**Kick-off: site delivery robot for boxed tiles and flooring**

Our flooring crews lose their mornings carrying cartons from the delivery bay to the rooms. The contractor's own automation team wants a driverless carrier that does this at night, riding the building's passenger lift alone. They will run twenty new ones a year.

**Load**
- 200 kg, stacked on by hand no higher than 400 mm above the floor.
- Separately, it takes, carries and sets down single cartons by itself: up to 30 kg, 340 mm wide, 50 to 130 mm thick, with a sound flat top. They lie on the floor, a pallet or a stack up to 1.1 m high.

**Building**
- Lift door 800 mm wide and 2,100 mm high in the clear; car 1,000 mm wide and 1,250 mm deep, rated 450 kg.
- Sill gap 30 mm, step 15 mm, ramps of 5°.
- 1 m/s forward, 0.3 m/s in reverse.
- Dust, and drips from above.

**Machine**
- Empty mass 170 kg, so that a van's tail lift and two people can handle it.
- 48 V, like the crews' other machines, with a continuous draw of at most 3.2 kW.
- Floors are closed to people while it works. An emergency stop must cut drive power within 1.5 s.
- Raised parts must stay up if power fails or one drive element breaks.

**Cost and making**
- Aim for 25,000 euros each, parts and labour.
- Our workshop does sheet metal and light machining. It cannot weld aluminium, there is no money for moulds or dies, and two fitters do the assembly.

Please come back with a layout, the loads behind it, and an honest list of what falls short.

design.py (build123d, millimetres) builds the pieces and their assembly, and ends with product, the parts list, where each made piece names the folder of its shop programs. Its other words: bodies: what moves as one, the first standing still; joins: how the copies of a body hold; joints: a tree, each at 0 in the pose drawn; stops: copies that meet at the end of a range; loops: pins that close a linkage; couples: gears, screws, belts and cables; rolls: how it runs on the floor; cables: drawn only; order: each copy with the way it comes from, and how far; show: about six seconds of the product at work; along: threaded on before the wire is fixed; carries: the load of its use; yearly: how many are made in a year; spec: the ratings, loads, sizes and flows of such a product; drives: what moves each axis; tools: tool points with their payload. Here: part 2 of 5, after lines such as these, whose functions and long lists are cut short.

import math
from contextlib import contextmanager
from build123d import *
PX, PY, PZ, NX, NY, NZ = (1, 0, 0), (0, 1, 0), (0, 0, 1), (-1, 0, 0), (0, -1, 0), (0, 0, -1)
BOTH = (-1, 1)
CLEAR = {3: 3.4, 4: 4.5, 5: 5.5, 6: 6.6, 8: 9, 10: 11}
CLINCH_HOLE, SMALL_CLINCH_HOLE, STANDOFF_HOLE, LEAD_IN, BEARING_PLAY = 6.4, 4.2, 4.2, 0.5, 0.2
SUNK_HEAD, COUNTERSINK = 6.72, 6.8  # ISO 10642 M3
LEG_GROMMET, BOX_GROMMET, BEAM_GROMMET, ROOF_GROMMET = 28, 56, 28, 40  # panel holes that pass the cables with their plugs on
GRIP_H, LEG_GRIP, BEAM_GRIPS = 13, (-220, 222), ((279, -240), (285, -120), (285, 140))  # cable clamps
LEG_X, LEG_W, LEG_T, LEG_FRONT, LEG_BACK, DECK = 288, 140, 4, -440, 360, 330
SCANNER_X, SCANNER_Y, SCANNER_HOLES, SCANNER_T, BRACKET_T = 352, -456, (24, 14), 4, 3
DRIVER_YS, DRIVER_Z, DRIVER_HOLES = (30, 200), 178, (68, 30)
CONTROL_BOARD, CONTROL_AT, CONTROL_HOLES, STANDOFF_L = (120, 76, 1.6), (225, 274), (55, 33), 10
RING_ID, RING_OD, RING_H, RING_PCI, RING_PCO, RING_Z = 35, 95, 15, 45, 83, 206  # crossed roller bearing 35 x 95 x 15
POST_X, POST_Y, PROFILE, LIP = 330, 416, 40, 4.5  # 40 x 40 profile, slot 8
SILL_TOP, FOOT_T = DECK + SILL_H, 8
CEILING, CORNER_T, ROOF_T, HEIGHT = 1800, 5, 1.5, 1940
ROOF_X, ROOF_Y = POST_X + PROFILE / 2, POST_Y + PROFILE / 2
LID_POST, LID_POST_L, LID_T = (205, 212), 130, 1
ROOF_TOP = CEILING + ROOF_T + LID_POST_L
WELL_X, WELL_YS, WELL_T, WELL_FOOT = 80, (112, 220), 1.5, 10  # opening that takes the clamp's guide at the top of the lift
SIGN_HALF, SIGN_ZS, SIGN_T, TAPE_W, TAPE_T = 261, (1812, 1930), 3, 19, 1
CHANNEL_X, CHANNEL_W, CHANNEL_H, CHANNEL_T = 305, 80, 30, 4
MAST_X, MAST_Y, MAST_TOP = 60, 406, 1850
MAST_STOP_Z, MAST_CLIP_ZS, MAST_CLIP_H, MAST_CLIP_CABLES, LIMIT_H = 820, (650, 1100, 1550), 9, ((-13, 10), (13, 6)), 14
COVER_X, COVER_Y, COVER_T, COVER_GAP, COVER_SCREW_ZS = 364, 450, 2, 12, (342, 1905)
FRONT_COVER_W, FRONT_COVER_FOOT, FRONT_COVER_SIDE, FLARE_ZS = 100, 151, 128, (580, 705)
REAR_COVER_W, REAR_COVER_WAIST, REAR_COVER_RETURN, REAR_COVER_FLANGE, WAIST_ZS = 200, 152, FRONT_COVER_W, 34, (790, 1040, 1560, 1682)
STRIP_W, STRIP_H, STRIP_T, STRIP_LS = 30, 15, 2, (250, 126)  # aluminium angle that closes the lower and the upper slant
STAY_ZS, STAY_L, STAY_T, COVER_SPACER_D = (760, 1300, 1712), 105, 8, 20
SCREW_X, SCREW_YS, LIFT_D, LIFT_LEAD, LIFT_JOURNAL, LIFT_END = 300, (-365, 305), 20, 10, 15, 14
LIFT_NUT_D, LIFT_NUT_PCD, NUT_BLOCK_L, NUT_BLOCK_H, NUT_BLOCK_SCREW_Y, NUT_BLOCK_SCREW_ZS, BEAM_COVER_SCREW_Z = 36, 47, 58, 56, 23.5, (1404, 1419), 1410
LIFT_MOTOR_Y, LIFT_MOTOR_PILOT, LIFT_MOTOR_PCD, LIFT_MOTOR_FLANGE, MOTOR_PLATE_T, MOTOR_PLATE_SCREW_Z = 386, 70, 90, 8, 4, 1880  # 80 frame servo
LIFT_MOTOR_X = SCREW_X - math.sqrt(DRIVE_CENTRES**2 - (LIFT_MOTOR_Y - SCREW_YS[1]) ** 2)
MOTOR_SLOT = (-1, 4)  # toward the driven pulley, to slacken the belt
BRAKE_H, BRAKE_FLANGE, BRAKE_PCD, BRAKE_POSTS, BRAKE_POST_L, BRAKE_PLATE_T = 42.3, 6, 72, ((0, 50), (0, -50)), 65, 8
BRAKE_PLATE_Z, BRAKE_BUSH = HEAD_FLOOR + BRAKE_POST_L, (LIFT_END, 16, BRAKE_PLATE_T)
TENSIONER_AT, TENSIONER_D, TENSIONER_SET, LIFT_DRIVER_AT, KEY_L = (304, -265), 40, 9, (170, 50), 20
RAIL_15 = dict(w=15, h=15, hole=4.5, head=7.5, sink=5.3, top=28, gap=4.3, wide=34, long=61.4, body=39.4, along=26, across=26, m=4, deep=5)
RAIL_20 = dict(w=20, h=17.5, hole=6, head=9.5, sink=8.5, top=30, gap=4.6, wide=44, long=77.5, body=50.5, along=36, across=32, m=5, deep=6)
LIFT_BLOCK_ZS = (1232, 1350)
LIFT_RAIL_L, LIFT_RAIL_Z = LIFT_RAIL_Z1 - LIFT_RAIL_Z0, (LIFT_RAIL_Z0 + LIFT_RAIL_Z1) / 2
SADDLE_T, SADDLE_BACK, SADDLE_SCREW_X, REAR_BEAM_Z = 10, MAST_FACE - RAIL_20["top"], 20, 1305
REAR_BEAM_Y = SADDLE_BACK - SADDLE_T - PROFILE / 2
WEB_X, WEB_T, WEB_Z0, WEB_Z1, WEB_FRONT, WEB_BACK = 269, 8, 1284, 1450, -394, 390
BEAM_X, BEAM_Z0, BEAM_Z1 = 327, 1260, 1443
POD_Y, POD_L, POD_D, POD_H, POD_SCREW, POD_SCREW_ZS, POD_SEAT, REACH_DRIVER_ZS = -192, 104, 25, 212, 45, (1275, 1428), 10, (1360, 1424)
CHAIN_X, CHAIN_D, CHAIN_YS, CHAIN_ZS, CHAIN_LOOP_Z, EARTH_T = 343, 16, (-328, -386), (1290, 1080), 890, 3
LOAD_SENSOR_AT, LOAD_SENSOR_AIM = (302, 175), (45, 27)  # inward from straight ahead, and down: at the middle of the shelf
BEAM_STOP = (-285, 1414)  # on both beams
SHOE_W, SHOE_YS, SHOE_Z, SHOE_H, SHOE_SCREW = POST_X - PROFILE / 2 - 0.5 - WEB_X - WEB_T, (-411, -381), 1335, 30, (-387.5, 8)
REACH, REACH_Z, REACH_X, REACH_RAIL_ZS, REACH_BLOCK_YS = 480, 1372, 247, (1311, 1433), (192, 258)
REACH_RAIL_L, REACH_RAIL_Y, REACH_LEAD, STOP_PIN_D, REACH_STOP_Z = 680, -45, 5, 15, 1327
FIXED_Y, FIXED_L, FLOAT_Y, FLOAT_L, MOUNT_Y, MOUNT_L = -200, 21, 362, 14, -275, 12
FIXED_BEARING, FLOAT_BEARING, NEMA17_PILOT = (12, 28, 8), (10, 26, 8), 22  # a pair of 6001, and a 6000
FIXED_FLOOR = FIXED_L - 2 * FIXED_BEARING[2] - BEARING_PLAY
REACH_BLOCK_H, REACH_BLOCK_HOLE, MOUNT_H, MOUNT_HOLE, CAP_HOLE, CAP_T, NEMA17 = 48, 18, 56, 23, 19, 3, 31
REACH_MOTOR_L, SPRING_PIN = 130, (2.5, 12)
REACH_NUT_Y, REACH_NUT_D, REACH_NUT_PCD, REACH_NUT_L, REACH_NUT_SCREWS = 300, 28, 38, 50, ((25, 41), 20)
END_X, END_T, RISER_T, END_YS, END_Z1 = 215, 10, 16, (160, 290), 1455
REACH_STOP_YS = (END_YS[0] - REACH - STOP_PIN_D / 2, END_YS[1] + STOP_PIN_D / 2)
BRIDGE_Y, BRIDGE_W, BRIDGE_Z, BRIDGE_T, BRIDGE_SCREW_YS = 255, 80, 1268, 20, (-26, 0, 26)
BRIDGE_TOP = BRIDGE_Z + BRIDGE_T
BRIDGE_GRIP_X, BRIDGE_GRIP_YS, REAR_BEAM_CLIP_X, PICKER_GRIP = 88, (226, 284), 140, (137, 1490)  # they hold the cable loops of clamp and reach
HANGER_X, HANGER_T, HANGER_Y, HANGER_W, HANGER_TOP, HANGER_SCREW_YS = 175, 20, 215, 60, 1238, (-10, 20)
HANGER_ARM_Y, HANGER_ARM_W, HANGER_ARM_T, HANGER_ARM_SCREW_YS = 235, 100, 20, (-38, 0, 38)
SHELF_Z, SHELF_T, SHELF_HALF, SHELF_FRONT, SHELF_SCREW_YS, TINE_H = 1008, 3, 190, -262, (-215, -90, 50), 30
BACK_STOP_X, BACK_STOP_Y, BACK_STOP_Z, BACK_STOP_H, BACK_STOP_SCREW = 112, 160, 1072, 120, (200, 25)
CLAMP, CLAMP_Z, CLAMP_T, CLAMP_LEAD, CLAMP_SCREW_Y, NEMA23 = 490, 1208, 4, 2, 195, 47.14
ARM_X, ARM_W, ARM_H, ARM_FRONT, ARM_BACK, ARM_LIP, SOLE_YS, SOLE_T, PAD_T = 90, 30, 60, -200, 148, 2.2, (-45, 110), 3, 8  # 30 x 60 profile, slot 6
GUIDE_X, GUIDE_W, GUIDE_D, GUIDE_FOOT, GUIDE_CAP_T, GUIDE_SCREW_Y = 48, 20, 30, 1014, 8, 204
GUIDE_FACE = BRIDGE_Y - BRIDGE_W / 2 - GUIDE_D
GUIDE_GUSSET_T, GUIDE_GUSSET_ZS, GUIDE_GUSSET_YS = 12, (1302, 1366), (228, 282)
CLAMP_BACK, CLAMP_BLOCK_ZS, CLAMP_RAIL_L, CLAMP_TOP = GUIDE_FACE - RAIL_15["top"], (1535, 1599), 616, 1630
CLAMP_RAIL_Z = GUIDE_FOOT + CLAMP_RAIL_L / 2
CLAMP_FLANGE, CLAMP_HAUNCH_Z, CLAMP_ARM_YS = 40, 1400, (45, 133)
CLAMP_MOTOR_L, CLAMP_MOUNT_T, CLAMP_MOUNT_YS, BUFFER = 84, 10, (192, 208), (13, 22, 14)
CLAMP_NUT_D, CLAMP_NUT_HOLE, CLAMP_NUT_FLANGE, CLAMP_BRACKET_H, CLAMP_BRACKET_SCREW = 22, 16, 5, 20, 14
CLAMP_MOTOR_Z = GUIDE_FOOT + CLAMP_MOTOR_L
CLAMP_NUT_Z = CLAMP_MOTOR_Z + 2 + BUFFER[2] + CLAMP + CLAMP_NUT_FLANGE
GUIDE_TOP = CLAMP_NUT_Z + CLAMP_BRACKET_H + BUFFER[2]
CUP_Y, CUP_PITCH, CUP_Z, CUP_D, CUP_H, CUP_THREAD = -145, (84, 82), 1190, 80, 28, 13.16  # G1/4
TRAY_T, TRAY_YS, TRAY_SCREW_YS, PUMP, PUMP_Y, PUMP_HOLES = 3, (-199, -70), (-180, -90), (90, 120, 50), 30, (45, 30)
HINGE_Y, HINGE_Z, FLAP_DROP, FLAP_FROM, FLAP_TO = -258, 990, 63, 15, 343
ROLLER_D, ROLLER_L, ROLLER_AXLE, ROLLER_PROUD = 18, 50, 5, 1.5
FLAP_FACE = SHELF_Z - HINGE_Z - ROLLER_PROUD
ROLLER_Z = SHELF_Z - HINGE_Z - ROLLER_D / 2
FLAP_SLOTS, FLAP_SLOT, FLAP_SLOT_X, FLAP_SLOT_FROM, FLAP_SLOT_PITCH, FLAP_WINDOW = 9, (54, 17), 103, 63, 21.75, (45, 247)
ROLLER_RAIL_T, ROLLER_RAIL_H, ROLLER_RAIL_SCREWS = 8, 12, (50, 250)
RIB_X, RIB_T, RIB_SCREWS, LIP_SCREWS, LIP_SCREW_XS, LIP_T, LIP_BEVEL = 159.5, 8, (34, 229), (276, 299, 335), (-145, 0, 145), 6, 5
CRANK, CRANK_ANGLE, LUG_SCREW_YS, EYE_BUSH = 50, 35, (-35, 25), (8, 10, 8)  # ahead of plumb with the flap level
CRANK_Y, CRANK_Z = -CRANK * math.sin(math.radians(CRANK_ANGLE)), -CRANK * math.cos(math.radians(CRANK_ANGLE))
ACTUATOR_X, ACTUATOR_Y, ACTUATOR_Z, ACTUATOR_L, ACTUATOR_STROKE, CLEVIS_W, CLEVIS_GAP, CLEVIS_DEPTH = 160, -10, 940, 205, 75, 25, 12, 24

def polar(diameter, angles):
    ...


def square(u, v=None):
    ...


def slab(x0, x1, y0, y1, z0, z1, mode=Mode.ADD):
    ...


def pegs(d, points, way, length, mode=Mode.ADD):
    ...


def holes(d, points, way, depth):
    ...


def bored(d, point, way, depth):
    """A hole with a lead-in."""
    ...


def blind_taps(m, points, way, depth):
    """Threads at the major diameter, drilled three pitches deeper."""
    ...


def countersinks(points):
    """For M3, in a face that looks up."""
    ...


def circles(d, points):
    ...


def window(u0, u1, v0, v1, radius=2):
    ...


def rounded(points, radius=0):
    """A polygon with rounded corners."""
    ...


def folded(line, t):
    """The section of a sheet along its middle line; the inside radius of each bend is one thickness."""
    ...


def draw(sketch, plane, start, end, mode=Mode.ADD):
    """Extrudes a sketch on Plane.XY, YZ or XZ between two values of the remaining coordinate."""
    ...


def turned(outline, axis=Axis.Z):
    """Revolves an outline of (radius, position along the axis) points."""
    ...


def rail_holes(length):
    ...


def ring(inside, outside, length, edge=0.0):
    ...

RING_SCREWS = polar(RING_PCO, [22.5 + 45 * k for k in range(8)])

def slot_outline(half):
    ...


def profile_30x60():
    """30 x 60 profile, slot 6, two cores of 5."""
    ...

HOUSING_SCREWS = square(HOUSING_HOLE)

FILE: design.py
MAST_CABLE_HOLE, MOTOR_CABLE_HOLE = (0, MAST_Y - 2), (58, 352)


def head_holes(screw_y):
    """Where one lift screw, its housing and the nearest post meet the roof."""
    return [(26, [(SCREW_X, screw_y)]), (CLEAR[5], [(SCREW_X + x, screw_y + y) for x, y in HOUSING_SCREWS]), (CLEAR[8], [(POST_X, math.copysign(POST_Y, screw_y))])]


def corner_plate(outline, screw_y):
    with BuildPart() as plate:
        with BuildSketch():
            add(rounded(outline, 3))
            for d, points in head_holes(screw_y):
                circles(d, points)
            if screw_y < 0:  # used on the brake's side
                circles(CLEAR[5], [(SCREW_X - x, screw_y + y) for x, y in BRAKE_POSTS])
        extrude(amount=CORNER_T / 2, both=True)
    return plate.part


def make_front_corner_plate():
    return corner_plate([(ROOF_X - 2, 2 - ROOF_Y), (ROOF_X - 2, -305), (268, -305), (268, 2 - ROOF_Y)], SCREW_YS[0])


def make_rear_corner_plate():
    return corner_plate([(ROOF_X - 2, ROOF_Y - 2), (300, ROOF_Y - 2), (232, 276), (ROOF_X - 2, 276)], SCREW_YS[1])


LIFT_DRIVER_SCREWS = [(LIFT_DRIVER_AT[0] + x, LIFT_DRIVER_AT[1] + y) for x, y in square(*DRIVER_HOLES)]
MOTOR_PLATE_SCREWS = [(s * MAST_X, MOTOR_PLATE_SCREW_Z) for s in BOTH]


def make_roof_tray():
    """The underside of the ceiling is z = 0."""
    t, x, y, top, gap = ROOF_T, ROOF_X - ROOF_T / 2, ROOF_Y - ROOF_T / 2, ROOF_TOP - CEILING, 2 * ROOF_T + 1
    z = COVER_SCREW_ZS[1] - CEILING
    with BuildPart() as tray:
        draw(folded([(-x, top), (-x, t / 2), (x, t / 2), (x, top)], t), Plane.XZ, gap - ROOF_Y, ROOF_Y - gap)
        draw(folded([(-y, top), (-y, t / 2), (y, t / 2), (y, top)], t), Plane.YZ, gap - ROOF_X, ROOF_X - gap)
        for d, points in head_holes(SCREW_YS[0]) + head_holes(SCREW_YS[1]):
            holes(d, [(s * a, b, 0) for a, b in points for s in BOTH], PZ, t)
        holes(CLEAR[5], [(a, b, 0) for a, b in square(*LID_POST)], PZ, t)
        holes(CLEAR[4], [(a, b, 0) for a, b in LIFT_DRIVER_SCREWS], PZ, t)
        tensioner_slot(TENSIONER_AT[0], t)
        holes(ROOF_GROMMET, [(a, b, 0) for a, b in (MOTOR_CABLE_HOLE, MAST_CABLE_HOLE)], PZ, t)
        holes(CLEAR[5], [(a - SCREW_X, SCREW_YS[0] + b, 0) for a, b in BRAKE_POSTS], PZ, t)
        slab(LIFT_MOTOR_X + MOTOR_SLOT[0] - 41, LIFT_MOTOR_X + MOTOR_SLOT[1] + 41, LIFT_MOTOR_Y - 41, LIFT_MOTOR_Y + 41, 0, t, Mode.SUBTRACT)
        draw(rounded([(s * WELL_X, y) for s, y in zip((-1, 1, 1, -1), sorted(2 * WELL_YS))], 6), Plane.XY, 0, t, Mode.SUBTRACT)
        for s in BOTH:
            slab(s * MAST_X - 21, s * MAST_X + 21, MAST_Y - 21, MAST_Y + 21, 0, t, Mode.SUBTRACT)
            holes(CLINCH_HOLE, [(s * ROOF_X, b * POST_Y, z) for b in BOTH], (-s, 0, 0), t)
            holes(CLINCH_HOLE, [(b * POST_X, s * ROOF_Y, z) for b in BOTH], (0, -s, 0), t)
        holes(CLEAR[5], [(a, ROOF_Y, b - CEILING) for a, b in MOTOR_PLATE_SCREWS], NY, t)
    return tray.part


def make_well_liner():
    """Walls the opening off from the belts, up to the lid."""
    width, length = 2 * WELL_X, WELL_YS[1] - WELL_YS[0]
    with BuildPart() as liner:
        for wall, height in ((WELL_FOOT, 2), (WELL_T, LID_POST_L - 1)):
            with BuildSketch():
                RectangleRounded(width + 2 * wall, length + 2 * wall, 6 + wall)
                RectangleRounded(width, length, 6, mode=Mode.SUBTRACT)
            extrude(amount=height)
    return liner.part


def make_roof_lid():
    with BuildPart() as lid:
        with BuildSketch():
            RectangleRounded(2 * ROOF_X, 2 * ROOF_Y, 3)
            circles(CLEAR[5], square(*LID_POST))
        extrude(amount=LID_T)
    return lid.part


def make_sign_panel():
    with BuildPart() as panel:
        with BuildSketch(Plane.XZ):
            RectangleRounded(2 * SIGN_HALF, SIGN_ZS[1] - SIGN_ZS[0], 2)
        extrude(amount=SIGN_T)
    return panel.part


def tensioner_slot(x, t):
    """Sliding the roller from end to end takes up 8 mm of belt."""
    with BuildSketch() as slot:
        with Locations((x, TENSIONER_AT[1])):
            SlotCenterToCenter(2 * TENSIONER_SET, CLEAR[8])
    draw(slot.sketch, Plane.XY, 0, t, Mode.SUBTRACT)


def head_channel(side):
    t, x = CHANNEL_T, (CHANNEL_W - CHANNEL_T) / 2
    with BuildPart() as channel:
        draw(folded([(-x, CHANNEL_H), (-x, t / 2), (x, t / 2), (x, CHANNEL_H)], t), Plane.XZ, 6 - ROOF_Y, ROOF_Y - 6)
        for d, points in head_holes(SCREW_YS[0]) + head_holes(SCREW_YS[1]):
            holes(d, [(side * (a - CHANNEL_X), b, 0) for a, b in points], PZ, t)
        holes(46, [(0, -200 + 62 * k, 0) for k in range(8)], PZ, t)  # lightening holes
        if side < 0:
            holes(CLEAR[5], [(CHANNEL_X - SCREW_X + a, SCREW_YS[0] + b, 0) for a, b in BRAKE_POSTS], PZ, t)
        else:
            tensioner_slot(TENSIONER_AT[0] - CHANNEL_X, t)
    return channel.part


def make_left_head_channel():
    return head_channel(-1)


def make_right_head_channel():
    return head_channel(1)


LIFT_MOTOR_SCREWS = polar(LIFT_MOTOR_PCD, (45, 135, 225, 315))


def make_motor_plate():
    t, back = MOTOR_PLATE_T, ROOF_Y - ROOF_T
    with BuildPart() as plate:
        draw(folded([(372, t / 2), (back - t / 2, t / 2), (back - t / 2, 50)], t), Plane.YZ, -MAST_X - 22, MAST_X + 18)
        draw(rounded([(MAST_X + 10, 372), (MAST_X + 35, 340), (LIFT_MOTOR_X + 52, 340), (LIFT_MOTOR_X + 52, back - 2), (MAST_X + 24, back - 2),
                      (MAST_X + 24, back - 12), (MAST_X + 10, back - 12)]), Plane.XY, 0, t)
        with BuildSketch(Plane.XY.offset(t)):  # slots to tighten the belt
            with Locations((LIFT_MOTOR_X + sum(MOTOR_SLOT) / 2, LIFT_MOTOR_Y)):
                SlotCenterToCenter(MOTOR_SLOT[1] - MOTOR_SLOT[0], LIFT_MOTOR_PILOT + 0.5)
                with Locations(*LIFT_MOTOR_SCREWS):
                    SlotCenterToCenter(MOTOR_SLOT[1] - MOTOR_SLOT[0], CLEAR[6])
        extrude(amount=-t, mode=Mode.SUBTRACT)
        holes(CLEAR[8], [(s * MAST_X, MAST_Y, 0) for s in BOTH], PZ, t)
        holes(CLINCH_HOLE, [(x, back, z - MAST_TOP) for x, z in MOTOR_PLATE_SCREWS], NY, t)
    return plate.part


BRAKE_SCREWS = polar(BRAKE_PCD, (90, 210, 330))


def make_brake_plate():
    """A bush on the screw's end centres it, and with it the brake."""
    with BuildPart() as plate:
        with BuildSketch():
            add(rounded(slot_outline([(12, -60), (40, -26), (40, -8), (12, 60)]), 6))
            circles(BRAKE_BUSH[1], [(0, 0)])
            circles(4, BRAKE_SCREWS)
            circles(CLEAR[5], BRAKE_POSTS)
        extrude(amount=BRAKE_PLATE_T)
    return plate.part


def make_nut_strip():
    with BuildPart() as strip:
        slab(-LIFT_RAIL_L / 2, LIFT_RAIL_L / 2, -6.5, 6.5, -6, 0)
        holes(5, [(x, 0, 0) for x in rail_holes(LIFT_RAIL_L)], NZ, 6)
    return strip.part


def make_stop_button_bracket():
    t, back, left = BRACKET_T, PROFILE / 2 + BRACKET_T / 2, -MAST_X - PROFILE / 2 - 4.5
    with BuildPart() as bracket:
        draw(folded([(left, -PROFILE / 2 + 2), (left, back), (MAST_X + PROFILE / 2, back)], t), Plane.XY, -40, 40)
        holes(CLEAR[6], [(s * MAST_X, PROFILE / 2, 0) for s in BOTH], PY, t)
        holes(22.3, [(0, PROFILE / 2, 0)], PY, t)
        holes(10, [(left - t / 2, -4, 20)], PX, t)
    return bracket.part


# ---------------------------------------------------------------- covers; the tower's outer corner is the origin

COVER_INSET_X, COVER_INSET_Y = COVER_X - POST_X, COVER_Y - POST_Y


def cover_screws(way):
    t = COVER_T
    holes(CLEAR[5], [(0, way * COVER_INSET_Y, z) for z in COVER_SCREW_ZS], NX, t)
    holes(CLEAR[5], [(-COVER_INSET_X, 0, z) for z in COVER_SCREW_ZS], (0, way, 0), t)


def make_right_front_cover():
    t = COVER_T
    with BuildPart() as cover:
        draw(folded([(-FRONT_COVER_FOOT, t / 2), (-t / 2, t / 2), (-t / 2, FRONT_COVER_SIDE)], t), Plane.XY, DECK, HEIGHT)
        draw(rounded([(-FRONT_COVER_FOOT, FLARE_ZS[0]), (-FRONT_COVER_W, FLARE_ZS[1]), (-FRONT_COVER_W, HEIGHT), (-FRONT_COVER_FOOT, HEIGHT)]), Plane.XZ, 0, t,
             Mode.SUBTRACT)
        cover_screws(1)
    return cover.part


def make_right_rear_cover():
    """The front edge steps back for the side beam; its three straight runs are flanged, and strips close its slants."""
    t, wide, narrow = COVER_T, -REAR_COVER_W, -REAR_COVER_WAIST
    with BuildPart() as cover:
        draw(folded([(-REAR_COVER_RETURN, -t / 2), (-t / 2, -t / 2), (-t / 2, wide + 2 * t)], t), Plane.XY, DECK, HEIGHT)
        draw(rounded([(y + 2 * t, z) for y, z in zip((wide, narrow, narrow, wide), WAIST_ZS)]), Plane.YZ, -t, 0, Mode.SUBTRACT)
        for y, z0, z1 in ((wide, SILL_TOP + 2, WAIST_ZS[0]), (narrow, *WAIST_ZS[1:3]), (wide, WAIST_ZS[3], CEILING - 2)):
            draw(folded([(-t / 2, y + 10), (-t / 2, y + t / 2), (-REAR_COVER_FLANGE, y + t / 2)], t), Plane.XY, z0, z1)
        cover_screws(-1)
    return cover.part


def make_left_front_cover():
    with BuildPart() as cover:
        add(mirror(make_right_front_cover(), Plane.YZ, mode=Mode.PRIVATE))
    return cover.part


def make_left_rear_cover():
    with BuildPart() as cover:
        add(mirror(make_right_rear_cover(), Plane.YZ, mode=Mode.PRIVATE))
    return cover.part


def slant_strip(length):
    """Leads a hand past the end of the flange as the side beam goes by."""
    with BuildPart() as strip:
        draw(rounded([(0, 0), (STRIP_W, 0), (STRIP_W, STRIP_T), (STRIP_T, STRIP_T), (STRIP_T, STRIP_H), (0, STRIP_H)]), Plane.XY, -length / 2, length / 2)
    return strip.part


def make_lower_slant_strip():
    return slant_strip(STRIP_LS[0])


def make_upper_slant_strip():
    return slant_strip(STRIP_LS[1])


def make_cover_stay():
    """Reaches forward from the rear post, and keeps the cover's free edge off the side beam."""
    with BuildPart() as stay:
        with BuildSketch(Plane.YZ):
            add(rounded([(17, -14), (17, 14), (-18, 14), (-STAY_L - 7, 7), (-STAY_L - 7, -7), (-18, -14)], 4))
            circles(CLEAR[6], [(0, 0)])
        extrude(amount=STAY_T / 2, both=True)
    return stay.part


# ---------------------------------------------------------------- lift carriage

def block_holes(rail):
    return square(rail["along"] / 2, rail["across"] / 2)


SADDLE_SCREWS = [(s * MAST_X + b, z + a) for s in BOTH for z in LIFT_BLOCK_ZS for a, b in block_holes(RAIL_20)]


def make_lift_saddle():
    with BuildPart() as saddle:
        with BuildSketch(Plane.XZ):
            add(rounded([(-85, 1202), (85, 1202), (85, 1380), (-85, 1380)], 5))
            circles(CLEAR[5], SADDLE_SCREWS)
            circles(CLEAR[8], [(s * SADDLE_SCREW_X, REAR_BEAM_Z) for s in BOTH])
            window(-26, 26, 1216, 1270, 10)
        extrude(amount=SADDLE_T)
    return saddle.part


NUT_BLOCK_SCREWS = [(y + s * NUT_BLOCK_SCREW_Y, z) for y in SCREW_YS for s in BOTH for z in NUT_BLOCK_SCREW_ZS]
REACH_SUPPORT_SCREWS = [(y, REACH_Z + s * h) for s in BOTH for y, h in ((FIXED_Y - FIXED_L / 2, REACH_BLOCK_HOLE), (FLOAT_Y + FLOAT_L / 2, REACH_BLOCK_HOLE),
        (MOUNT_Y - MOUNT_L / 2, MOUNT_HOLE))]


SUPPORT_PIN_YS = (FIXED_Y - FIXED_L / 2, MOUNT_Y - MOUNT_L / 2)
HANGER_ARM_SCREWS = [(HANGER_ARM_Y + y, HANGER_TOP + HANGER_ARM_T / 2) for y in HANGER_ARM_SCREW_YS]
SHOE_SCREWS = [(SHOE_SCREW[0], SHOE_Z + s * SHOE_SCREW[1]) for s in BOTH]
LOBE_YS = (HANGER_ARM_Y - HANGER_ARM_W / 2 - 2, HANGER_ARM_Y + HANGER_ARM_W / 2 + 2)


def make_side_web():
    """A lobe reaches down to the shelf's hanger."""
    with BuildPart() as web:
        with BuildSketch(Plane.YZ):
            add(rounded([(WEB_FRONT, WEB_Z0 + 10), (LOBE_YS[0] - 12, WEB_Z0 + 10), *[(y, HANGER_TOP - 2) for y in LOBE_YS], (LOBE_YS[1] + 6, WEB_Z0), (WEB_BACK, WEB_Z0),
                         (WEB_BACK, 1403), (338, 1403), (338, WEB_Z1), (WEB_FRONT, WEB_Z1)], 3))
            circles(4, [(REACH_RAIL_Y + y, z) for y in rail_holes(REACH_RAIL_L) for z in REACH_RAIL_ZS])
            circles(6, [(y, REACH_STOP_Z) for y in REACH_STOP_YS])
            circles(5, SHOE_SCREWS)
            circles(CLEAR[6], NUT_BLOCK_SCREWS)
            circles(CLEAR[5], REACH_SUPPORT_SCREWS)
            circles(SPRING_PIN[0], [(y, REACH_Z) for y in SUPPORT_PIN_YS])
            circles(CLEAR[8], [(REAR_BEAM_Y, REAR_BEAM_Z), *HANGER_ARM_SCREWS])
            for y in (-185, -75, 35, 145):  # lightening windows
                window(y, y + 92, REACH_Z - 42, REACH_Z + 42, 15)
        extrude(amount=WEB_T / 2, both=True)
    return web.part


def make_guide_shoe():
    """Runs 0.5 from the front post's inner face, and takes side loads off the ball screw."""
    with BuildPart() as shoe:
        slab(-SHOE_W / 2, SHOE_W / 2, *SHOE_YS, -SHOE_H / 2, SHOE_H / 2)
        holes(CLEAR[5], [(-SHOE_W / 2, y, z - SHOE_Z) for y, z in SHOE_SCREWS], PX, SHOE_W)
    return shoe.part


NUT_BLOCK_IN, NUT_BLOCK_OUT = WEB_X + WEB_T - SCREW_X, BEAM_X - COVER_T - SCREW_X
LIFT_NUT_SCREWS = polar(LIFT_NUT_PCD, (45, 135, 225, 315))


def make_nut_block():
    """The nut's flange seats on z = 0."""
    with BuildPart() as block:
        slab(NUT_BLOCK_IN, NUT_BLOCK_OUT, -NUT_BLOCK_L / 2, NUT_BLOCK_L / 2, -NUT_BLOCK_H, 0)
        bored(LIFT_NUT_D + 0.5, (0, 0, 0), NZ, NUT_BLOCK_H)
        blind_taps(6, [(x, y, 0) for x, y in LIFT_NUT_SCREWS], NZ, 13)
        blind_taps(6, [(NUT_BLOCK_IN, s * NUT_BLOCK_SCREW_Y, z - WEB_Z1) for s in BOTH for z in NUT_BLOCK_SCREW_ZS], PX, 14)
        blind_taps(4, [(NUT_BLOCK_OUT, s * NUT_BLOCK_SCREW_Y, BEAM_COVER_SCREW_Z - WEB_Z1) for s in BOTH], NX, 10)
    return block.part


BEAM_COVER_SCREWS = [(y + s * NUT_BLOCK_SCREW_Y, BEAM_COVER_SCREW_Z) for y in SCREW_YS for s in BOTH]
POD_SCREWS = [(POD_Y + s * POD_SCREW, z) for s in BOTH for z in POD_SCREW_ZS]
BEAM_CABLE_HOLES = [(POD_Y, BEAM_Z0 + 24), (CHAIN_YS[0], CHAIN_ZS[0] + 45)]
LOAD_SENSOR_HOLES = [(0, s * 13) for s in BOTH]
LOAD_SENSOR_SCREWS = [(LOAD_SENSOR_AT[0] + x, LOAD_SENSOR_AT[1] + y) for x, y in polar(26, (-LOAD_SENSOR_AIM[0], 180 - LOAD_SENSOR_AIM[0]))]
REACH_DRIVER_HOLES = [(z - sum(REACH_DRIVER_ZS) / 2, 0) for z in REACH_DRIVER_ZS]


def beam_cover_sheet():
    t, x = COVER_T, BEAM_X - COVER_T / 2
    with BuildPart() as cover:
        draw(folded([(WEB_X, BEAM_Z0 + t / 2), (x, BEAM_Z0 + t / 2), (x, BEAM_Z1 - t / 2), (WEB_X + WEB_T + 2, BEAM_Z1 - t / 2)], t), Plane.XZ, SCREW_YS[0] + 33,
             SCREW_YS[1] - 33)
        slab(BEAM_X - t, BEAM_X, WEB_FRONT, 336, BEAM_Z0 + 6, BEAM_Z1 - 6)
        slab(WEB_X, WEB_X + WEB_T + 2, LOBE_YS[0] - 12, SCREW_YS[1], BEAM_Z0, BEAM_Z0 + t, Mode.SUBTRACT)
        holes(CLEAR[4], [(BEAM_X, y, z) for y, z in BEAM_COVER_SCREWS], NX, t)
        holes(CLEAR[3], [(BEAM_X, POD_Y, z) for z in REACH_DRIVER_ZS], NX, t)
        holes(SMALL_CLINCH_HOLE, [(BEAM_X, y, z) for y, z in POD_SCREWS], NX, t)
        holes(CLEAR[5], [(BEAM_X, CHAIN_YS[0], CHAIN_ZS[0])], NX, t)
        holes(BEAM_GROMMET, [(BEAM_X, y, z) for y, z in BEAM_CABLE_HOLES], NX, t)
        holes(CLEAR[3], [(a, b, BEAM_Z0) for a, b in LOAD_SENSOR_SCREWS], PZ, t)
        holes(10, [(*LOAD_SENSOR_AT, BEAM_Z0)], PZ, t)
        holes(CLEAR[4], [(a, b, BEAM_Z0) for a, b in BEAM_GRIPS], PZ, t)
        holes(22.3, [(BEAM_X, *BEAM_STOP)], NX, t)
    return cover.part


def make_right_beam_cover():
    return beam_cover_sheet()


def make_left_beam_cover():
    with BuildPart() as cover:
        add(mirror(beam_cover_sheet(), Plane.YZ, mode=Mode.PRIVATE))
    return cover.part


def make_driver_pod():
    """Open toward the beam cover, at x = 0; it comes off from outside."""
    wall = 2.5
    with BuildPart() as pod:
        slab(0, POD_D, -POD_L / 2, POD_L / 2, 0, POD_H)
        fillet(pod.edges().group_by(Axis.X)[-1], 2)
        slab(0, POD_D - wall, wall - POD_L / 2, POD_L / 2 - wall, wall, BEAM_Z1 - BEAM_Z0 - 6, Mode.SUBTRACT)
        slab(wall, POD_D - wall, wall - POD_L / 2, POD_L / 2 - wall, wall, POD_H - wall, Mode.SUBTRACT)
        bosses = [(0, y - POD_Y, z - BEAM_Z0) for y, z in POD_SCREWS]
        pegs(11, bosses, PX, POD_D - wall)
        holes(CLEAR[3], bosses, PX, POD_D)
        holes(7, [(POD_SEAT, y, z) for _, y, z in bosses], PX, POD_D)
    return pod.part


SUPPORT_IN, SUPPORT_OUT = END_X + END_T + 1 - REACH_X, WEB_X - REACH_X


def reach_support(length, height, hole, pinned=True):
    """The screw's axis is z; the side at +x bears on the web, where a spring pin puts the motor in line with the fixed bearings."""
    slab(SUPPORT_IN, SUPPORT_OUT, -height / 2, height / 2, 0, length)
    blind_taps(5, [(SUPPORT_OUT, s * hole, length / 2) for s in BOTH], NX, 10)
    if pinned:
        holes(SPRING_PIN[0], [(SUPPORT_OUT, 0, length / 2)], NX, SPRING_PIN[1] - WEB_T + 1)


def make_fixed_bearing_block():
    with BuildPart() as block:
        reach_support(FIXED_L, REACH_BLOCK_H, REACH_BLOCK_HOLE)
        bored(FIXED_BEARING[1], (0, 0, FIXED_L), NZ, FIXED_L - FIXED_FLOOR)  # a pair of 6001
        holes(22, [(0, 0, 0)], PZ, FIXED_L)
        blind_taps(3, [(0, s * CAP_HOLE, FIXED_L) for s in BOTH], NZ, 8)
    return block.part


def make_bearing_cap():
    with BuildPart() as cap:
        with BuildSketch():
            RectangleRounded(38, REACH_BLOCK_H, 4)
            circles(23, [(0, 0)])
            circles(CLEAR[3], [(0, s * CAP_HOLE) for s in BOTH])
        extrude(amount=CAP_T)
    return cap.part


def make_floating_bearing_block():
    with BuildPart() as block:
        reach_support(FLOAT_L, REACH_BLOCK_H, REACH_BLOCK_HOLE, False)
        bored(FLOAT_BEARING[1], (0, 0, 0), PZ, FLOAT_L - 3)  # 6000, free to slide by 3
        holes(22, [(0, 0, 0)], PZ, FLOAT_L)
    return block.part


def make_reach_motor_mount():
    with BuildPart() as mount:
        reach_support(MOUNT_L, MOUNT_H, MOUNT_HOLE)
        bored(NEMA17_PILOT, (0, 0, MOUNT_L), NZ, MOUNT_L)  # NEMA 17 pilot
        holes(CLEAR[3], [(x, y, 0) for x, y in square(NEMA17 / 2)], PZ, MOUNT_L)
    return mount.part


# ---------------------------------------------------------------- reach carriage, shelf, clamp and flap

REACH_NUT_HOLES = polar(REACH_NUT_PCD, (45, 135, 225, 315))
REACH_HOUSING_SCREWS = [(REACH_NUT_Y + y, REACH_Z + s * REACH_NUT_SCREWS[1]) for y in REACH_NUT_SCREWS[0] for s in BOTH]
RISER_Y = sum(REACH_BLOCK_YS) / 2
RISER_HOLES = [(y + a - RISER_Y, b) for y in REACH_BLOCK_YS for a, b in block_holes(RAIL_15)]


def make_reach_nut_housing():
    side = REACH_X - END_X - END_T
    with BuildPart() as housing:
        slab(-side, side - 2, -26, 26, 0, REACH_NUT_L)
        bored(REACH_NUT_D + 0.5, (0, 0, 0), PZ, REACH_NUT_L)
        blind_taps(5, [(x, y, 0) for x, y in REACH_NUT_HOLES], PZ, 12)
        blind_taps(6, [(-side, s * REACH_NUT_SCREWS[1], z) for z in REACH_NUT_SCREWS[0] for s in BOTH], PX, 12)
    return housing.part


def make_block_riser():
    with BuildPart() as riser:
        Box(RISER_T, END_YS[1] - END_YS[0], 40)
        holes(CLEAR[4], [(-RISER_T / 2, y, z) for y, z in RISER_HOLES], PX, RISER_T)
    return riser.part


def make_carriage_end_plate():
    """Its tail carries the ball nut."""
    tail = REACH_NUT_Y + REACH_NUT_L + 2
    with BuildPart() as plate:
        with BuildSketch(Plane.YZ):
            add(rounded([(END_YS[0], BRIDGE_Z + 23), (END_YS[0] + 50, BRIDGE_Z), (END_YS[1] + 3, BRIDGE_Z), (END_YS[1] + 3, REACH_Z - 30), (tail, REACH_Z - 30), (tail, REACH_Z + 30),
                         (END_YS[1], REACH_Z + 30), (END_YS[1], END_Z1), (END_YS[0], END_Z1)], 5))
            circles(CLEAR[4], [(RISER_Y + a, z + b) for z in REACH_RAIL_ZS for a, b in RISER_HOLES])
            circles(CLEAR[6], REACH_HOUSING_SCREWS)
            circles(CLEAR[8], [(BRIDGE_Y + y, BRIDGE_Z + BRIDGE_T / 2) for y in BRIDGE_SCREW_YS])
            window(END_YS[0] + 24, END_YS[1] - 24, REACH_Z - 32, REACH_Z + 32, 15)  # lightening window
        extrude(amount=END_T / 2, both=True)
    return plate.part


GUIDE_GUSSET_X = GUIDE_X + (GUIDE_W + GUIDE_GUSSET_T) / 2
GUIDE_GUSSET_SCREWS = [(s * GUIDE_GUSSET_X, y) for s in BOTH for y in GUIDE_GUSSET_YS]


def make_reach_bridge():
    with BuildPart() as bridge:
        slab(-END_X, END_X, -BRIDGE_W / 2, BRIDGE_W / 2, 0, BRIDGE_T)
        holes(CLEAR[6], [(x, y - BRIDGE_Y, 0) for x, y in GUIDE_GUSSET_SCREWS], PZ, BRIDGE_T)
        holes(CLEAR[4], [(s * BRIDGE_GRIP_X, y - BRIDGE_Y, 0) for s, y in zip(BOTH, BRIDGE_GRIP_YS)], PZ, BRIDGE_T)
        holes(60, [(0, 0, 0)], PZ, BRIDGE_T)
        holes(44, [(s * x, 0, 0) for s in BOTH for x in (104, 160)], PZ, BRIDGE_T)
        for s in BOTH:
            blind_taps(8, [(s * END_X, y, BRIDGE_T / 2) for y in BRIDGE_SCREW_YS], (-s, 0, 0), 18)
    return bridge.part


HANGER_SCREWS = [(s * HANGER_X, HANGER_Y + y) for s in BOTH for y in HANGER_SCREW_YS]

BACK_STOP_SCREWS = [(BACK_STOP_SCREW[0], BACK_STOP_Z + s * BACK_STOP_SCREW[1]) for s in BOTH]


def make_hanger_arm():
    """Its end at x = 0 bears on the side web."""
    hanger, half = HANGER_X - WEB_X, HANGER_ARM_T / 2
    with BuildPart() as arm:
        slab(hanger - HANGER_T / 2, 0, -HANGER_ARM_W / 2, HANGER_ARM_W / 2, -half, half)
        holes(CLEAR[8], [(hanger, HANGER_Y + y - HANGER_ARM_Y, -half) for y in HANGER_SCREW_YS], PZ, HANGER_ARM_T)
        holes(50, [(-53, 0, -half)], PZ, HANGER_ARM_T)  # lightening hole
        blind_taps(8, [(0, y, 0) for y in HANGER_ARM_SCREW_YS], NX, 19)
    return arm.part


def make_hanger():
    length = HANGER_TOP - SHELF_Z
    with BuildPart() as hanger:
        slab(-HANGER_T / 2, HANGER_T / 2, -HANGER_W / 2, HANGER_W / 2, 0, length)
        blind_taps(8, [(0, y, 0) for y in HANGER_SCREW_YS], PZ, 20)
        blind_taps(8, [(0, y, length) for y in HANGER_SCREW_YS], NZ, 20)
        holes(6, [(-HANGER_T / 2, y - HANGER_Y, z - SHELF_Z) for y, z in BACK_STOP_SCREWS], PX, HANGER_T)
    return hanger.part


def make_back_stop():
    """Stands on the hanger's inner face, ahead of the clamp's guide and motor."""
    t, x = BRACKET_T, HANGER_X - (HANGER_T + BRACKET_T) / 2
    with BuildPart() as stop:
        draw(folded([(BACK_STOP_X, BACK_STOP_Y + t / 2), (x, BACK_STOP_Y + t / 2), (x, HANGER_Y)], t), Plane.XY, -BACK_STOP_H / 2, BACK_STOP_H / 2)
        holes(CLEAR[6], [(x - t / 2, y, z - BACK_STOP_Z) for y, z in BACK_STOP_SCREWS], PX, t)
    return stop.part


SHELF_BACK = HANGER_Y + HANGER_W / 2
SHELF_SCREWS = [(s * HANGER_X, y) for s in BOTH for y in SHELF_SCREW_YS]


def make_shelf():
    with BuildPart() as shelf:
        with BuildSketch():
            add(rounded([(-SHELF_HALF, SHELF_FRONT), (SHELF_HALF, SHELF_FRONT), (SHELF_HALF, SHELF_BACK), (-SHELF_HALF, SHELF_BACK)], 4))
            circles(CLEAR[8], HANGER_SCREWS)
        extrude(amount=SHELF_T)
        countersinks([(x, y, SHELF_T) for x, y in SHELF_SCREWS])
    return shelf.part


def make_tine():
    """The flap's hinge is the origin."""
    half = TINE_H / 2
    with BuildPart() as tine:
        slab(-HANGER_T / 2, HANGER_T / 2, -12, SHELF_BACK - HINGE_Y, -half, half)
        holes(8, [(-HANGER_T / 2, 0, 0)], PX, HANGER_T)
        holes(6, [(-HANGER_T / 2, y - HINGE_Y, 0) for y in LUG_SCREW_YS], PX, HANGER_T)
        holes(CLEAR[8], [(0, HANGER_Y + y - HINGE_Y, -half) for y in HANGER_SCREW_YS], PZ, TINE_H)
        blind_taps(3, [(0, y - HINGE_Y, half) for y in SHELF_SCREW_YS], NZ, 9)
    return tine.part


def make_actuator_lug():
    (front, rear), up = (y - ACTUATOR_Y for y in LUG_SCREW_YS), HINGE_Z - ACTUATOR_Z
    with BuildPart() as lug:
        with BuildSketch(Plane.YZ):
            add(rounded([(-11, -12), (10, -12), (rear + 11, up - 10), (rear + 11, up + 12), (front - 11, up + 12), (front - 11, up - 10), (-11, 6)], 6))
            circles(EYE_BUSH[1], [(0, 0)])
            circles(CLEAR[6], [(front, up), (rear, up)])
        extrude(amount=RIB_T / 2, both=True)
    return lug.part


FLAP_RIB_SCREWS = [(s * RIB_X, -a) for s in BOTH for a in RIB_SCREWS]
FLAP_LIP_SCREWS = [(x, -a) for x in LIP_SCREW_XS for a in LIP_SCREWS]
ROLLER_YS = [-FLAP_SLOT_FROM - k * FLAP_SLOT_PITCH for k in range(FLAP_SLOTS)]
ROLLER_RAIL_X = (FLAP_SLOT[0] + ROLLER_RAIL_T) / 2
FLAP_RAIL_SCREWS = [(s * FLAP_SLOT_X + b * ROLLER_RAIL_X, -a) for s, b in square(1) for a in ROLLER_RAIL_SCREWS]


def make_flap():
    """Drawn level, about its hinge."""
    mouth, (half, end) = 80, FLAP_WINDOW
    with BuildPart() as flap:
        with BuildSketch(Plane.XY.offset(FLAP_FACE - SHELF_T)):
            add(rounded(slot_outline([(half, -end), (half, -42), (mouth, -FLAP_FROM), (SHELF_HALF, -FLAP_FROM), (SHELF_HALF, -FLAP_TO)]), 4))
            with Locations(*[(s * FLAP_SLOT_X, y) for s in BOTH for y in ROLLER_YS]):
                RectangleRounded(*FLAP_SLOT, 1.5, mode=Mode.SUBTRACT)
        extrude(amount=SHELF_T)
        countersinks([(x, y, FLAP_FACE) for x, y in FLAP_RIB_SCREWS + FLAP_LIP_SCREWS + FLAP_RAIL_SCREWS])
    return flap.part


def make_roller_rail():
    top = FLAP_FACE - SHELF_T
    with BuildPart() as rail:
        slab(-ROLLER_RAIL_T / 2, ROLLER_RAIL_T / 2, -ROLLER_RAIL_SCREWS[1] - 5, 5 - ROLLER_RAIL_SCREWS[0], top - ROLLER_RAIL_H, top)
        holes(ROLLER_AXLE + 0.1, [(-ROLLER_RAIL_T / 2, y, ROLLER_Z) for y in ROLLER_YS], PX, ROLLER_RAIL_T)
        blind_taps(3, [(0, -a, top) for a in ROLLER_RAIL_SCREWS], NZ, 7)
    return rail.part


def make_flap_rib():
    top = FLAP_FACE - SHELF_T
    with BuildPart() as rib:
        with BuildSketch(Plane.YZ):
            add(rounded([(-262, top), (-262, top - 16), (-80, -20), (CRANK_Y - 8, CRANK_Z - 12), (CRANK_Y + 11, CRANK_Z - 12), (CRANK_Y + 17, -19), (11, -9), (11, 8),
                         (-8, 11.5), (-FLAP_FROM, top)], 3))
            circles(12, [(0, 0)])  # bush 10 x 12
            circles(EYE_BUSH[1], [(CRANK_Y, CRANK_Z)])
        extrude(amount=RIB_T / 2, both=True)
        blind_taps(3, [(0, -a, top) for a in RIB_SCREWS], NZ, 9)
    return rib.part


def make_flap_lip():
    with BuildPart() as lip:
        with BuildSketch():
            add(rounded([(-170, -FLAP_TO), (170, -FLAP_TO), (170, -265), (-170, -265)], 4))
            circles(3, FLAP_LIP_SCREWS)
        extrude(amount=LIP_T)
        draw(rounded([(-FLAP_TO, 0), (LIP_BEVEL - FLAP_TO, 0), (-FLAP_TO, LIP_BEVEL)]), Plane.YZ, -SHELF_HALF, SHELF_HALF, Mode.SUBTRACT)  # lead-in
    return lip.part


GUIDE_IN, GUIDE_BACK = GUIDE_X - GUIDE_W / 2, GUIDE_FACE + GUIDE_D
CLAMP_MOUNT_SCREWS = [(y, CLAMP_MOTOR_Z + CLAMP_MOUNT_T / 2) for y in CLAMP_MOUNT_YS]
CLAMP_BLOCK_SCREWS = [(s * GUIDE_X + b, z + a) for s in BOTH for z in CLAMP_BLOCK_ZS for a, b in block_holes(RAIL_15)]
CLAMP_BRACKET_SCREWS = [(s * CLAMP_BRACKET_SCREW, CLAMP_NUT_Z + CLAMP_BRACKET_H / 2) for s in BOTH]
ARM_SCREWS = square(ARM_X, ARM_H / 4)
ARM_IN, ARM_L, ARM_THREAD = ARM_X - ARM_W / 2, ARM_BACK - ARM_FRONT, 20
CLAMP_ARM_SCREWS = [(y, CLAMP_Z + s * ARM_H / 4) for y in CLAMP_ARM_YS for s in BOTH]
TRAY_SCREWS = [(y, CLAMP_Z + ARM_H / 4) for y in TRAY_SCREW_YS]
CUPS = [(x, CUP_Y + y) for x, y in square(CUP_PITCH[0] / 2, CUP_PITCH[1] / 2)]
CUP_SENSOR_HOLES = [(s * 16, 0) for s in BOTH]
SOLE_SCREWS = [(s * ARM_X, y) for s in BOTH for y in SOLE_YS]
PUMP_SCREWS = [(x, PUMP_Y + y) for y, x in square(*PUMP_HOLES)]


def make_clamp_guide():
    with BuildPart() as guide:
        slab(-GUIDE_W / 2, GUIDE_W / 2, GUIDE_FACE, GUIDE_BACK, GUIDE_FOOT, GUIDE_TOP)
        blind_taps(4, [(0, GUIDE_FACE, CLAMP_RAIL_Z + a) for a in rail_holes(CLAMP_RAIL_L)], PY, 9)
        blind_taps(6, [(0, GUIDE_SCREW_Y, GUIDE_TOP)], NZ, 14)
        holes(8, [(-GUIDE_W / 2, GUIDE_SCREW_Y, z) for z in GUIDE_GUSSET_ZS], PX, GUIDE_W)
        holes(CLEAR[5], [(-GUIDE_W / 2, y, z) for y, z in CLAMP_MOUNT_SCREWS], PX, GUIDE_W)
    return guide.part


def make_guide_gusset():
    rear, top = BRIDGE_Y + BRIDGE_W / 2, GUIDE_GUSSET_ZS[1] + 13
    with BuildPart() as gusset:
        with BuildSketch(Plane.YZ):
            add(rounded([(GUIDE_FACE + 5, BRIDGE_TOP), (rear, BRIDGE_TOP), (rear, BRIDGE_TOP + 22), (GUIDE_BACK + 3, top), (GUIDE_FACE + 5, top)], 4))
            circles(CLEAR[8], [(GUIDE_SCREW_Y, z) for z in GUIDE_GUSSET_ZS])
        extrude(amount=GUIDE_GUSSET_T / 2, both=True)
        blind_taps(6, [(0, y, BRIDGE_TOP) for y in GUIDE_GUSSET_YS], PZ, 17)
    return gusset.part


def make_guide_cap():
    with BuildPart() as cap:
        with BuildSketch():
            add(rounded(slot_outline([(GUIDE_X + GUIDE_W / 2, GUIDE_BACK), (GUIDE_X + GUIDE_W / 2, GUIDE_FACE - 2)]), 3))
            circles(EYE_BUSH[1], [(0, CLAMP_SCREW_Y)])
            circles(CLEAR[6], [(s * GUIDE_X, GUIDE_SCREW_Y) for s in BOTH])
        extrude(amount=GUIDE_CAP_T)
    return cap.part


def make_clamp_motor_mount():
    """Lies between the guides; its front is narrowed to pass between the rail blocks."""
    half = 29.5
    with BuildPart() as mount:
        with BuildSketch():
            add(rounded(slot_outline([(half, CLAMP_SCREW_Y - half), (half, GUIDE_FACE), (GUIDE_IN, GUIDE_FACE), (GUIDE_IN, CLAMP_SCREW_Y + half)]), 2))
            circles(38.4, [(0, CLAMP_SCREW_Y)])  # NEMA 23 pilot
            circles(4, [(x, CLAMP_SCREW_Y + y) for x, y in square(NEMA23 / 2)])
        extrude(amount=CLAMP_MOUNT_T)
        for s in BOTH:
            blind_taps(5, [(s * GUIDE_IN, y, CLAMP_MOUNT_T / 2) for y in CLAMP_MOUNT_YS], (-s, 0, 0), 12)
    return mount.part


def make_clamp_plate():
    """A channel on four rail blocks; its flanges widen at the foot, where the arms are bolted to them."""
    t, x, low, toe, flange = CLAMP_T, ARM_IN - CLAMP_T / 2, CLAMP_Z - ARM_H / 2, CLAMP_ARM_YS[0] - 12, CLAMP_BACK - CLAMP_FLANGE
    with BuildPart() as plate:
        draw(folded([(-x, toe), (-x, CLAMP_BACK - t / 2), (x, CLAMP_BACK - t / 2), (x, toe)], t), Plane.XY, low, CLAMP_TOP)
        draw(rounded([(toe, low + ARM_H), (flange, CLAMP_HAUNCH_Z), (flange, CLAMP_TOP), (toe, CLAMP_TOP)]), Plane.YZ, -ARM_IN, ARM_IN, Mode.SUBTRACT)
        draw(rounded([(-42, low + 70), (42, low + 70), (42, 1480), (-42, 1480)], 20), Plane.XZ, CLAMP_BACK - t, CLAMP_BACK, Mode.SUBTRACT)
        holes(CLEAR[4], [(a, CLAMP_BACK, z) for a, z in CLAMP_BLOCK_SCREWS], NY, t)
        holes(CLEAR[6], [(a, CLAMP_BACK, z) for a, z in CLAMP_BRACKET_SCREWS], NY, t)
        holes(CLEAR[4], [(-ARM_IN, *PICKER_GRIP)], PX, t)
        for s in BOTH:
            holes(CLEAR[5], [(s * ARM_IN, y, z) for y, z in CLAMP_ARM_SCREWS], (-s, 0, 0), t)
    return plate.part


def make_clamp_arm():
    with BuildPart() as arm:
        extrude(profile_30x60(), amount=ARM_L)
        holes(6, [(0, s * ARM_H / 4, 0) for s in BOTH], PZ, ARM_THREAD)
    return arm.part


def make_clamp_bar():
    with BuildPart() as bar:
        extrude(profile_30x60(), amount=ARM_X + ARM_W / 2, both=True)
        holes(CLEAR[6], [(-ARM_W / 2, b, a) for a, b in ARM_SCREWS], PX, ARM_W)
    return bar.part


def make_cup_tray():
    """Hangs between the arms, so that only the cups' lips stand below the frame."""
    t, x, top = TRAY_T, ARM_IN - TRAY_T / 2, CLAMP_Z + ARM_H / 2 - 3
    with BuildPart() as tray:
        draw(folded([(-x, top), (-x, CUP_Z + t / 2), (x, CUP_Z + t / 2), (x, top)], t), Plane.XZ, *TRAY_YS)
        holes(13.5, [(a, b, CUP_Z) for a, b in CUPS], PZ, t)
        holes(CLEAR[3], [(a, CUP_Y + b, CUP_Z) for a, b in CUP_SENSOR_HOLES], PZ, t)
        holes(10, [(0, CUP_Y, CUP_Z)], PZ, t)
        for s in BOTH:
            holes(CLEAR[5], [(s * ARM_IN, y, z) for y, z in TRAY_SCREWS], (-s, 0, 0), t)
    return tray.part


def make_clamp_sole():
    with BuildPart() as sole:
        with BuildSketch():
            add(rounded([(x, y) for x, y in slot_outline([(ARM_X + ARM_W / 2, SOLE_YS[0] - 15), (ARM_X + ARM_W / 2, SOLE_YS[1] + 15)])], 4))
            circles(CLEAR[5], SOLE_SCREWS)
            circles(CLEAR[4], PUMP_SCREWS)
        extrude(amount=SOLE_T)
    return sole.part


def make_clamp_pad():
    """Meets the carton when the cups have drawn in by their 5 mm."""
    with BuildPart() as pad:
        with BuildSketch():
            add(rounded(slot_outline([(ARM_IN - 15, SOLE_YS[0] + 10), (ARM_IN - 15, SOLE_YS[1] - 10)]), 8))
            circles(12, PUMP_SCREWS)
        extrude(amount=PAD_T)
    return pad.part


def make_clamp_nut_bracket():
    front, h = CLAMP_BACK - CLAMP_SCREW_Y, CLAMP_BRACKET_H
    with BuildPart() as bracket:
        slab(-23, 23, front, 17, 0, h)
        bored(CLAMP_NUT_D + 0.4, (0, 0, 0), PZ, h)
        holes(4, [(s * CLAMP_NUT_HOLE, 0, 0) for s in BOTH], PZ, h)
        blind_taps(6, [(s * CLAMP_BRACKET_SCREW, front, h / 2) for s in BOTH], PY, 14)
    return bracket.part


# ---------------------------------------------------------------- bought: fasteners

CAP_HEAD = {3: (5.5, 2.5), 4: (7, 3), 5: (8.5, 4), 6: (10, 5), 8: (13, 6)}  # diameter, key
BUTTON_HEAD = {3: (5.7, 1.65, 2), 4: (7.6, 2.2, 2.5), 5: (9.5, 2.75, 3), 6: (10.5, 3.3, 4), 8: (14, 4.4, 5), 10: (17.5, 5.5, 6)}  # diameter, height, key
WASHER = {5: (5.3, 10, 1), 8: (8.4, 16, 1.6)}  # bore, outside, thickness


def hexagon(across, z0, z1, mode=Mode.ADD):
    with BuildSketch() as section:
        RegularPolygon(across / 2, 6, major_radius=False)
    draw(section.sketch, Plane.XY, z0, z1, mode)


def make_cap_screw(m, length):
    head, key = CAP_HEAD[m]
    with BuildPart() as screw:
        turned([(0, -length), (m / 2 - 0.4, -length), (m / 2, 0.4 - length), (m / 2, 0), (head / 2, 0), (head / 2, 0.9 * m), (head / 2 - 0.1 * m, m), (0, m)])
        hexagon(key, 0.45 * m, m, Mode.SUBTRACT)
    return screw.part


def make_button_screw(m, length):
    head, high, key = BUTTON_HEAD[m]
    with BuildPart() as screw:
        turned([(0, -length), (m / 2 - 0.4, -length), (m / 2, 0.4 - length), (m / 2, 0), (head / 2, 0), (head / 2, 0.15 * high), (0.42 * head, 0.55 * high),
                (0.62 * key, high), (0, high)])
        hexagon(key, 0.4 * high, high, Mode.SUBTRACT)
    return screw.part


def make_countersunk_screw(length):
    with BuildPart() as screw:
        turned([(0, -length), (1.2, -length), (1.5, 0.3 - length), (1.5, 1.5 - SUNK_HEAD / 2), (SUNK_HEAD / 2, 0), (0, 0)])
        hexagon(2, -1.3, 0, Mode.SUBTRACT)
    return screw.part


def make_set_screw():
    with BuildPart() as screw:
        turned([(0, -8), (1.9, -8), (2.5, -7.4), (2.5, 0), (0, 0)])
        hexagon(2.5, -3, 0, Mode.SUBTRACT)
    return screw.part


def make_shoulder_screw(d, length, m, thread, head, high):
    with BuildPart() as screw:
        turned([(0, -length - thread), (m / 2, -length - thread), (m / 2, -length), (d / 2 - 0.02, -length), (d / 2 - 0.02, 0), (head / 2, 0), (head / 2, high),
                (0, high)])
        hexagon(d / 2, 0.4 * high, high, Mode.SUBTRACT)
    return screw.part


def make_nut(bore, across, high):
    with BuildPart() as nut:
        hexagon(across, 0, high)
        holes(bore, [(0, 0, 0)], PZ, high)
    return nut.part


def make_lock_nut(bore, outside, high):
    with BuildPart() as nut:
        add(ring(bore, outside, high, 0.5))
        with PolarLocations(outside / 2, 4):
            Box(3, 3, 3 * high, mode=Mode.SUBTRACT)
    return nut.part


def make_clinch_nut(m, hole, outside, high):
    with BuildPart() as nut:
        turned([(m / 2, -0.9), (hole / 2, -0.9), (hole / 2, 0), (outside / 2, 0), (outside / 2, high), (m / 2, high)])
    return nut.part


def make_nylon_nut():
    with BuildPart() as nut:
        hexagon(10, 0, 5.2)
        turned([(0, 5.2), (4.7, 5.2), (4, 7), (0, 7)])
        holes(6, [(0, 0, 0)], PZ, 7)
    return nut.part


def make_spring_pin():
    with BuildPart() as pin:
        add(ring(SPRING_PIN[0] - 1, *SPRING_PIN))
        slab(0, SPRING_PIN[0], -0.15, 0.15, 0, SPRING_PIN[1], Mode.SUBTRACT)
    return pin.part


def make_t_nut(m):
    """For slot 8; its shoulders bear on z = 0."""
    with BuildPart() as nut:
        draw(rounded(slot_outline([(4.35, -6.4), (6.7, -4), (6.7, 0), (3.9, 0), (3.9, 1.2)])), Plane.YZ, -10, 10)
        holes(m, [(0, 0, 1.2)], NZ, 7.6)
    return nut.part


def make_small_t_nut():
    with BuildPart() as nut:
        draw(rounded(slot_outline([(4, -4), (5.5, -2.3), (5.5, 0), (3.2, 0), (3.2, 1)])), Plane.YZ, -8, 8)
        holes(5, [(0, 0, 1)], NZ, 5)
    return nut.part


def make_hexagon_post(length):
    with BuildPart() as post:
        hexagon(10, 0, length)
        holes(5, [(0, 0, 0), (0, 0, length - 14)], PZ, 14)
    return post.part


def make_grommet(hole, panel):
    r, lip = hole / 2, hole / 2 + 1.2
    with BuildPart() as grommet:
        turned([(r - 1.2, -1.2), (lip, -1.2), (lip, 0), (r, 0), (r, panel), (lip, panel), (lip, panel + 1.2), (r - 1.2, panel + 1.2)])
    return grommet.part


ROOF_ENTRIES = {10: (4, 6), 6: (-8, -6), 4: (8, -9)}  # a cable's diameter, and its place in the grommet


def make_roof_grommet():
    """It closes round each cable, and keeps fingers from the belts."""
    with BuildPart() as grommet:
        add(make_grommet(ROOF_GROMMET, ROOF_T))
        pegs(ROOF_GROMMET, [(0, 0, 0)], PZ, ROOF_T)
        for d, (x, y) in ROOF_ENTRIES.items():
            holes(d + 1.5, [(x, y, 0)], PZ, ROOF_T)
    return grommet.part


def make_cable_clamp():
    """The cable lies along x."""
    with BuildPart() as grip:
        slab(-5, 5, -6, 6, 0, GRIP_H)
        pegs(12, [(-5, 0, GRIP_H)], PX, 10)
        holes(6, [(-5, 0, GRIP_H)], PX, 10)
        holes(4, [(0, 0, 0)], PZ, 8)
    return grip.part


def make_cable_clip():
    """Two cables lie along x, one on each side of its screw."""
    with BuildPart() as clip:
        slab(-8, 8, -20, 20, 0, 2 * MAST_CLIP_H)
        for y, d in MAST_CLIP_CABLES:
            holes(d, [(-8, y, MAST_CLIP_H)], PX, 16)
        holes(CLEAR[5], [(0, 0, 0)], PZ, 2 * MAST_CLIP_H)
        holes(10, [(0, 0, MAST_CLIP_H)], PZ, MAST_CLIP_H)
    return clip.part


def make_rubber_foot():
    with BuildPart() as foot:
        turned([(0, 0), (5, 0), (4.2, -4), (0, -4)])
    return foot.part


def make_sign_tape():
    with BuildPart() as tape:
        slab(5 - SIGN_HALF, SIGN_HALF - 5, -TAPE_W / 2, TAPE_W / 2, 0, TAPE_T)
    return tape.part


def make_stop_pin():
    with BuildPart() as pin:
        pegs(STOP_PIN_D, [(0, 0, 0)], PZ, 36)
        pegs(6, [(0, 0, 0)], NZ, 8)
        hexagon(5, 31, 36, Mode.SUBTRACT)
    return pin.part


def make_lift_stop():
    with BuildPart() as stop:
        slab(-12, 12, -20, 20, 0, 26)
        fillet(stop.edges().filter_by(Axis.Y).group_by(Axis.Z)[-1], 2)
        holes(CLEAR[6], [(0, 0, 0)], PZ, 26)
        holes(11, [(0, 0, 14)], PZ, 12)
    return stop.part


# ---------------------------------------------------------------- bought: bearings and guides

def make_inner_ring(bore, outside, width):
    """Recessed at both faces for the shields."""
    land = (bore + 0.32 * (outside - bore)) / 2
    half = [(bore / 2, 0), (land - 0.6, 0), (land - 0.6, 1), (land, 1)]
    with BuildPart() as inner:
        turned(half + [(a, width - b) for a, b in half[::-1]])
    return inner.part


def make_outer_ring(bore, outside, width):
    """With its balls and shields, which lie back from the faces."""
    gap, land, r = (bore + 0.32 * (outside - bore) + 0.5) / 2, (outside - 0.3 * (outside - bore)) / 2, outside / 2
    half = [(gap, 0.8), (gap - 0.6, 0.8), (gap - 0.6, 0.3), (land, 0.3), (land, 0), (r - 0.3, 0), (r, 0.3)]
    with BuildPart() as outer:
        turned(half + [(a, width - b) for a, b in half[::-1]])
    return outer.part


def make_standoff():
    return ring(3, STANDOFF_HOLE, STANDOFF_L)


def make_key():
    with BuildPart() as key:
        with BuildSketch():
            SlotOverall(KEY_L, 5)
        extrude(amount=5)
    return key.part


def make_flanged_bush(bore, outside, length, flange, thick):
    with BuildPart() as bush:
        turned([(bore / 2, thick), (flange / 2, thick), (flange / 2, 0), (outside / 2, 0), (outside / 2, thick - length), (bore / 2, thick - length)])
    return bush.part


def make_steering_inner_ring():
    with BuildPart() as inner:
        add(ring(RING_ID, 65.6, RING_H))
        holes(4, [(x, y, 0) for x, y in polar(RING_PCI, range(0, 360, 45))], PZ, RING_H)
    return inner.part


def make_steering_outer_ring():
    with BuildPart() as outer:
        add(ring(66, RING_OD, RING_H, 0.5))
        holes(CLEAR[4], [(x, y, 0) for x, y in RING_SCREWS], PZ, RING_H)
        holes(8, [(x, y, 0) for x, y in RING_SCREWS], PZ, 4.4)
    return outer.part


def rail_section(rail, play):
    w, h = rail["w"] / 2 + play, rail["h"]
    return rounded(slot_outline([(w, -play), (w, 0.45 * h), (w - 2, 0.58 * h), (w - 2, 0.68 * h), (w, 0.8 * h), (w, h + play)]))
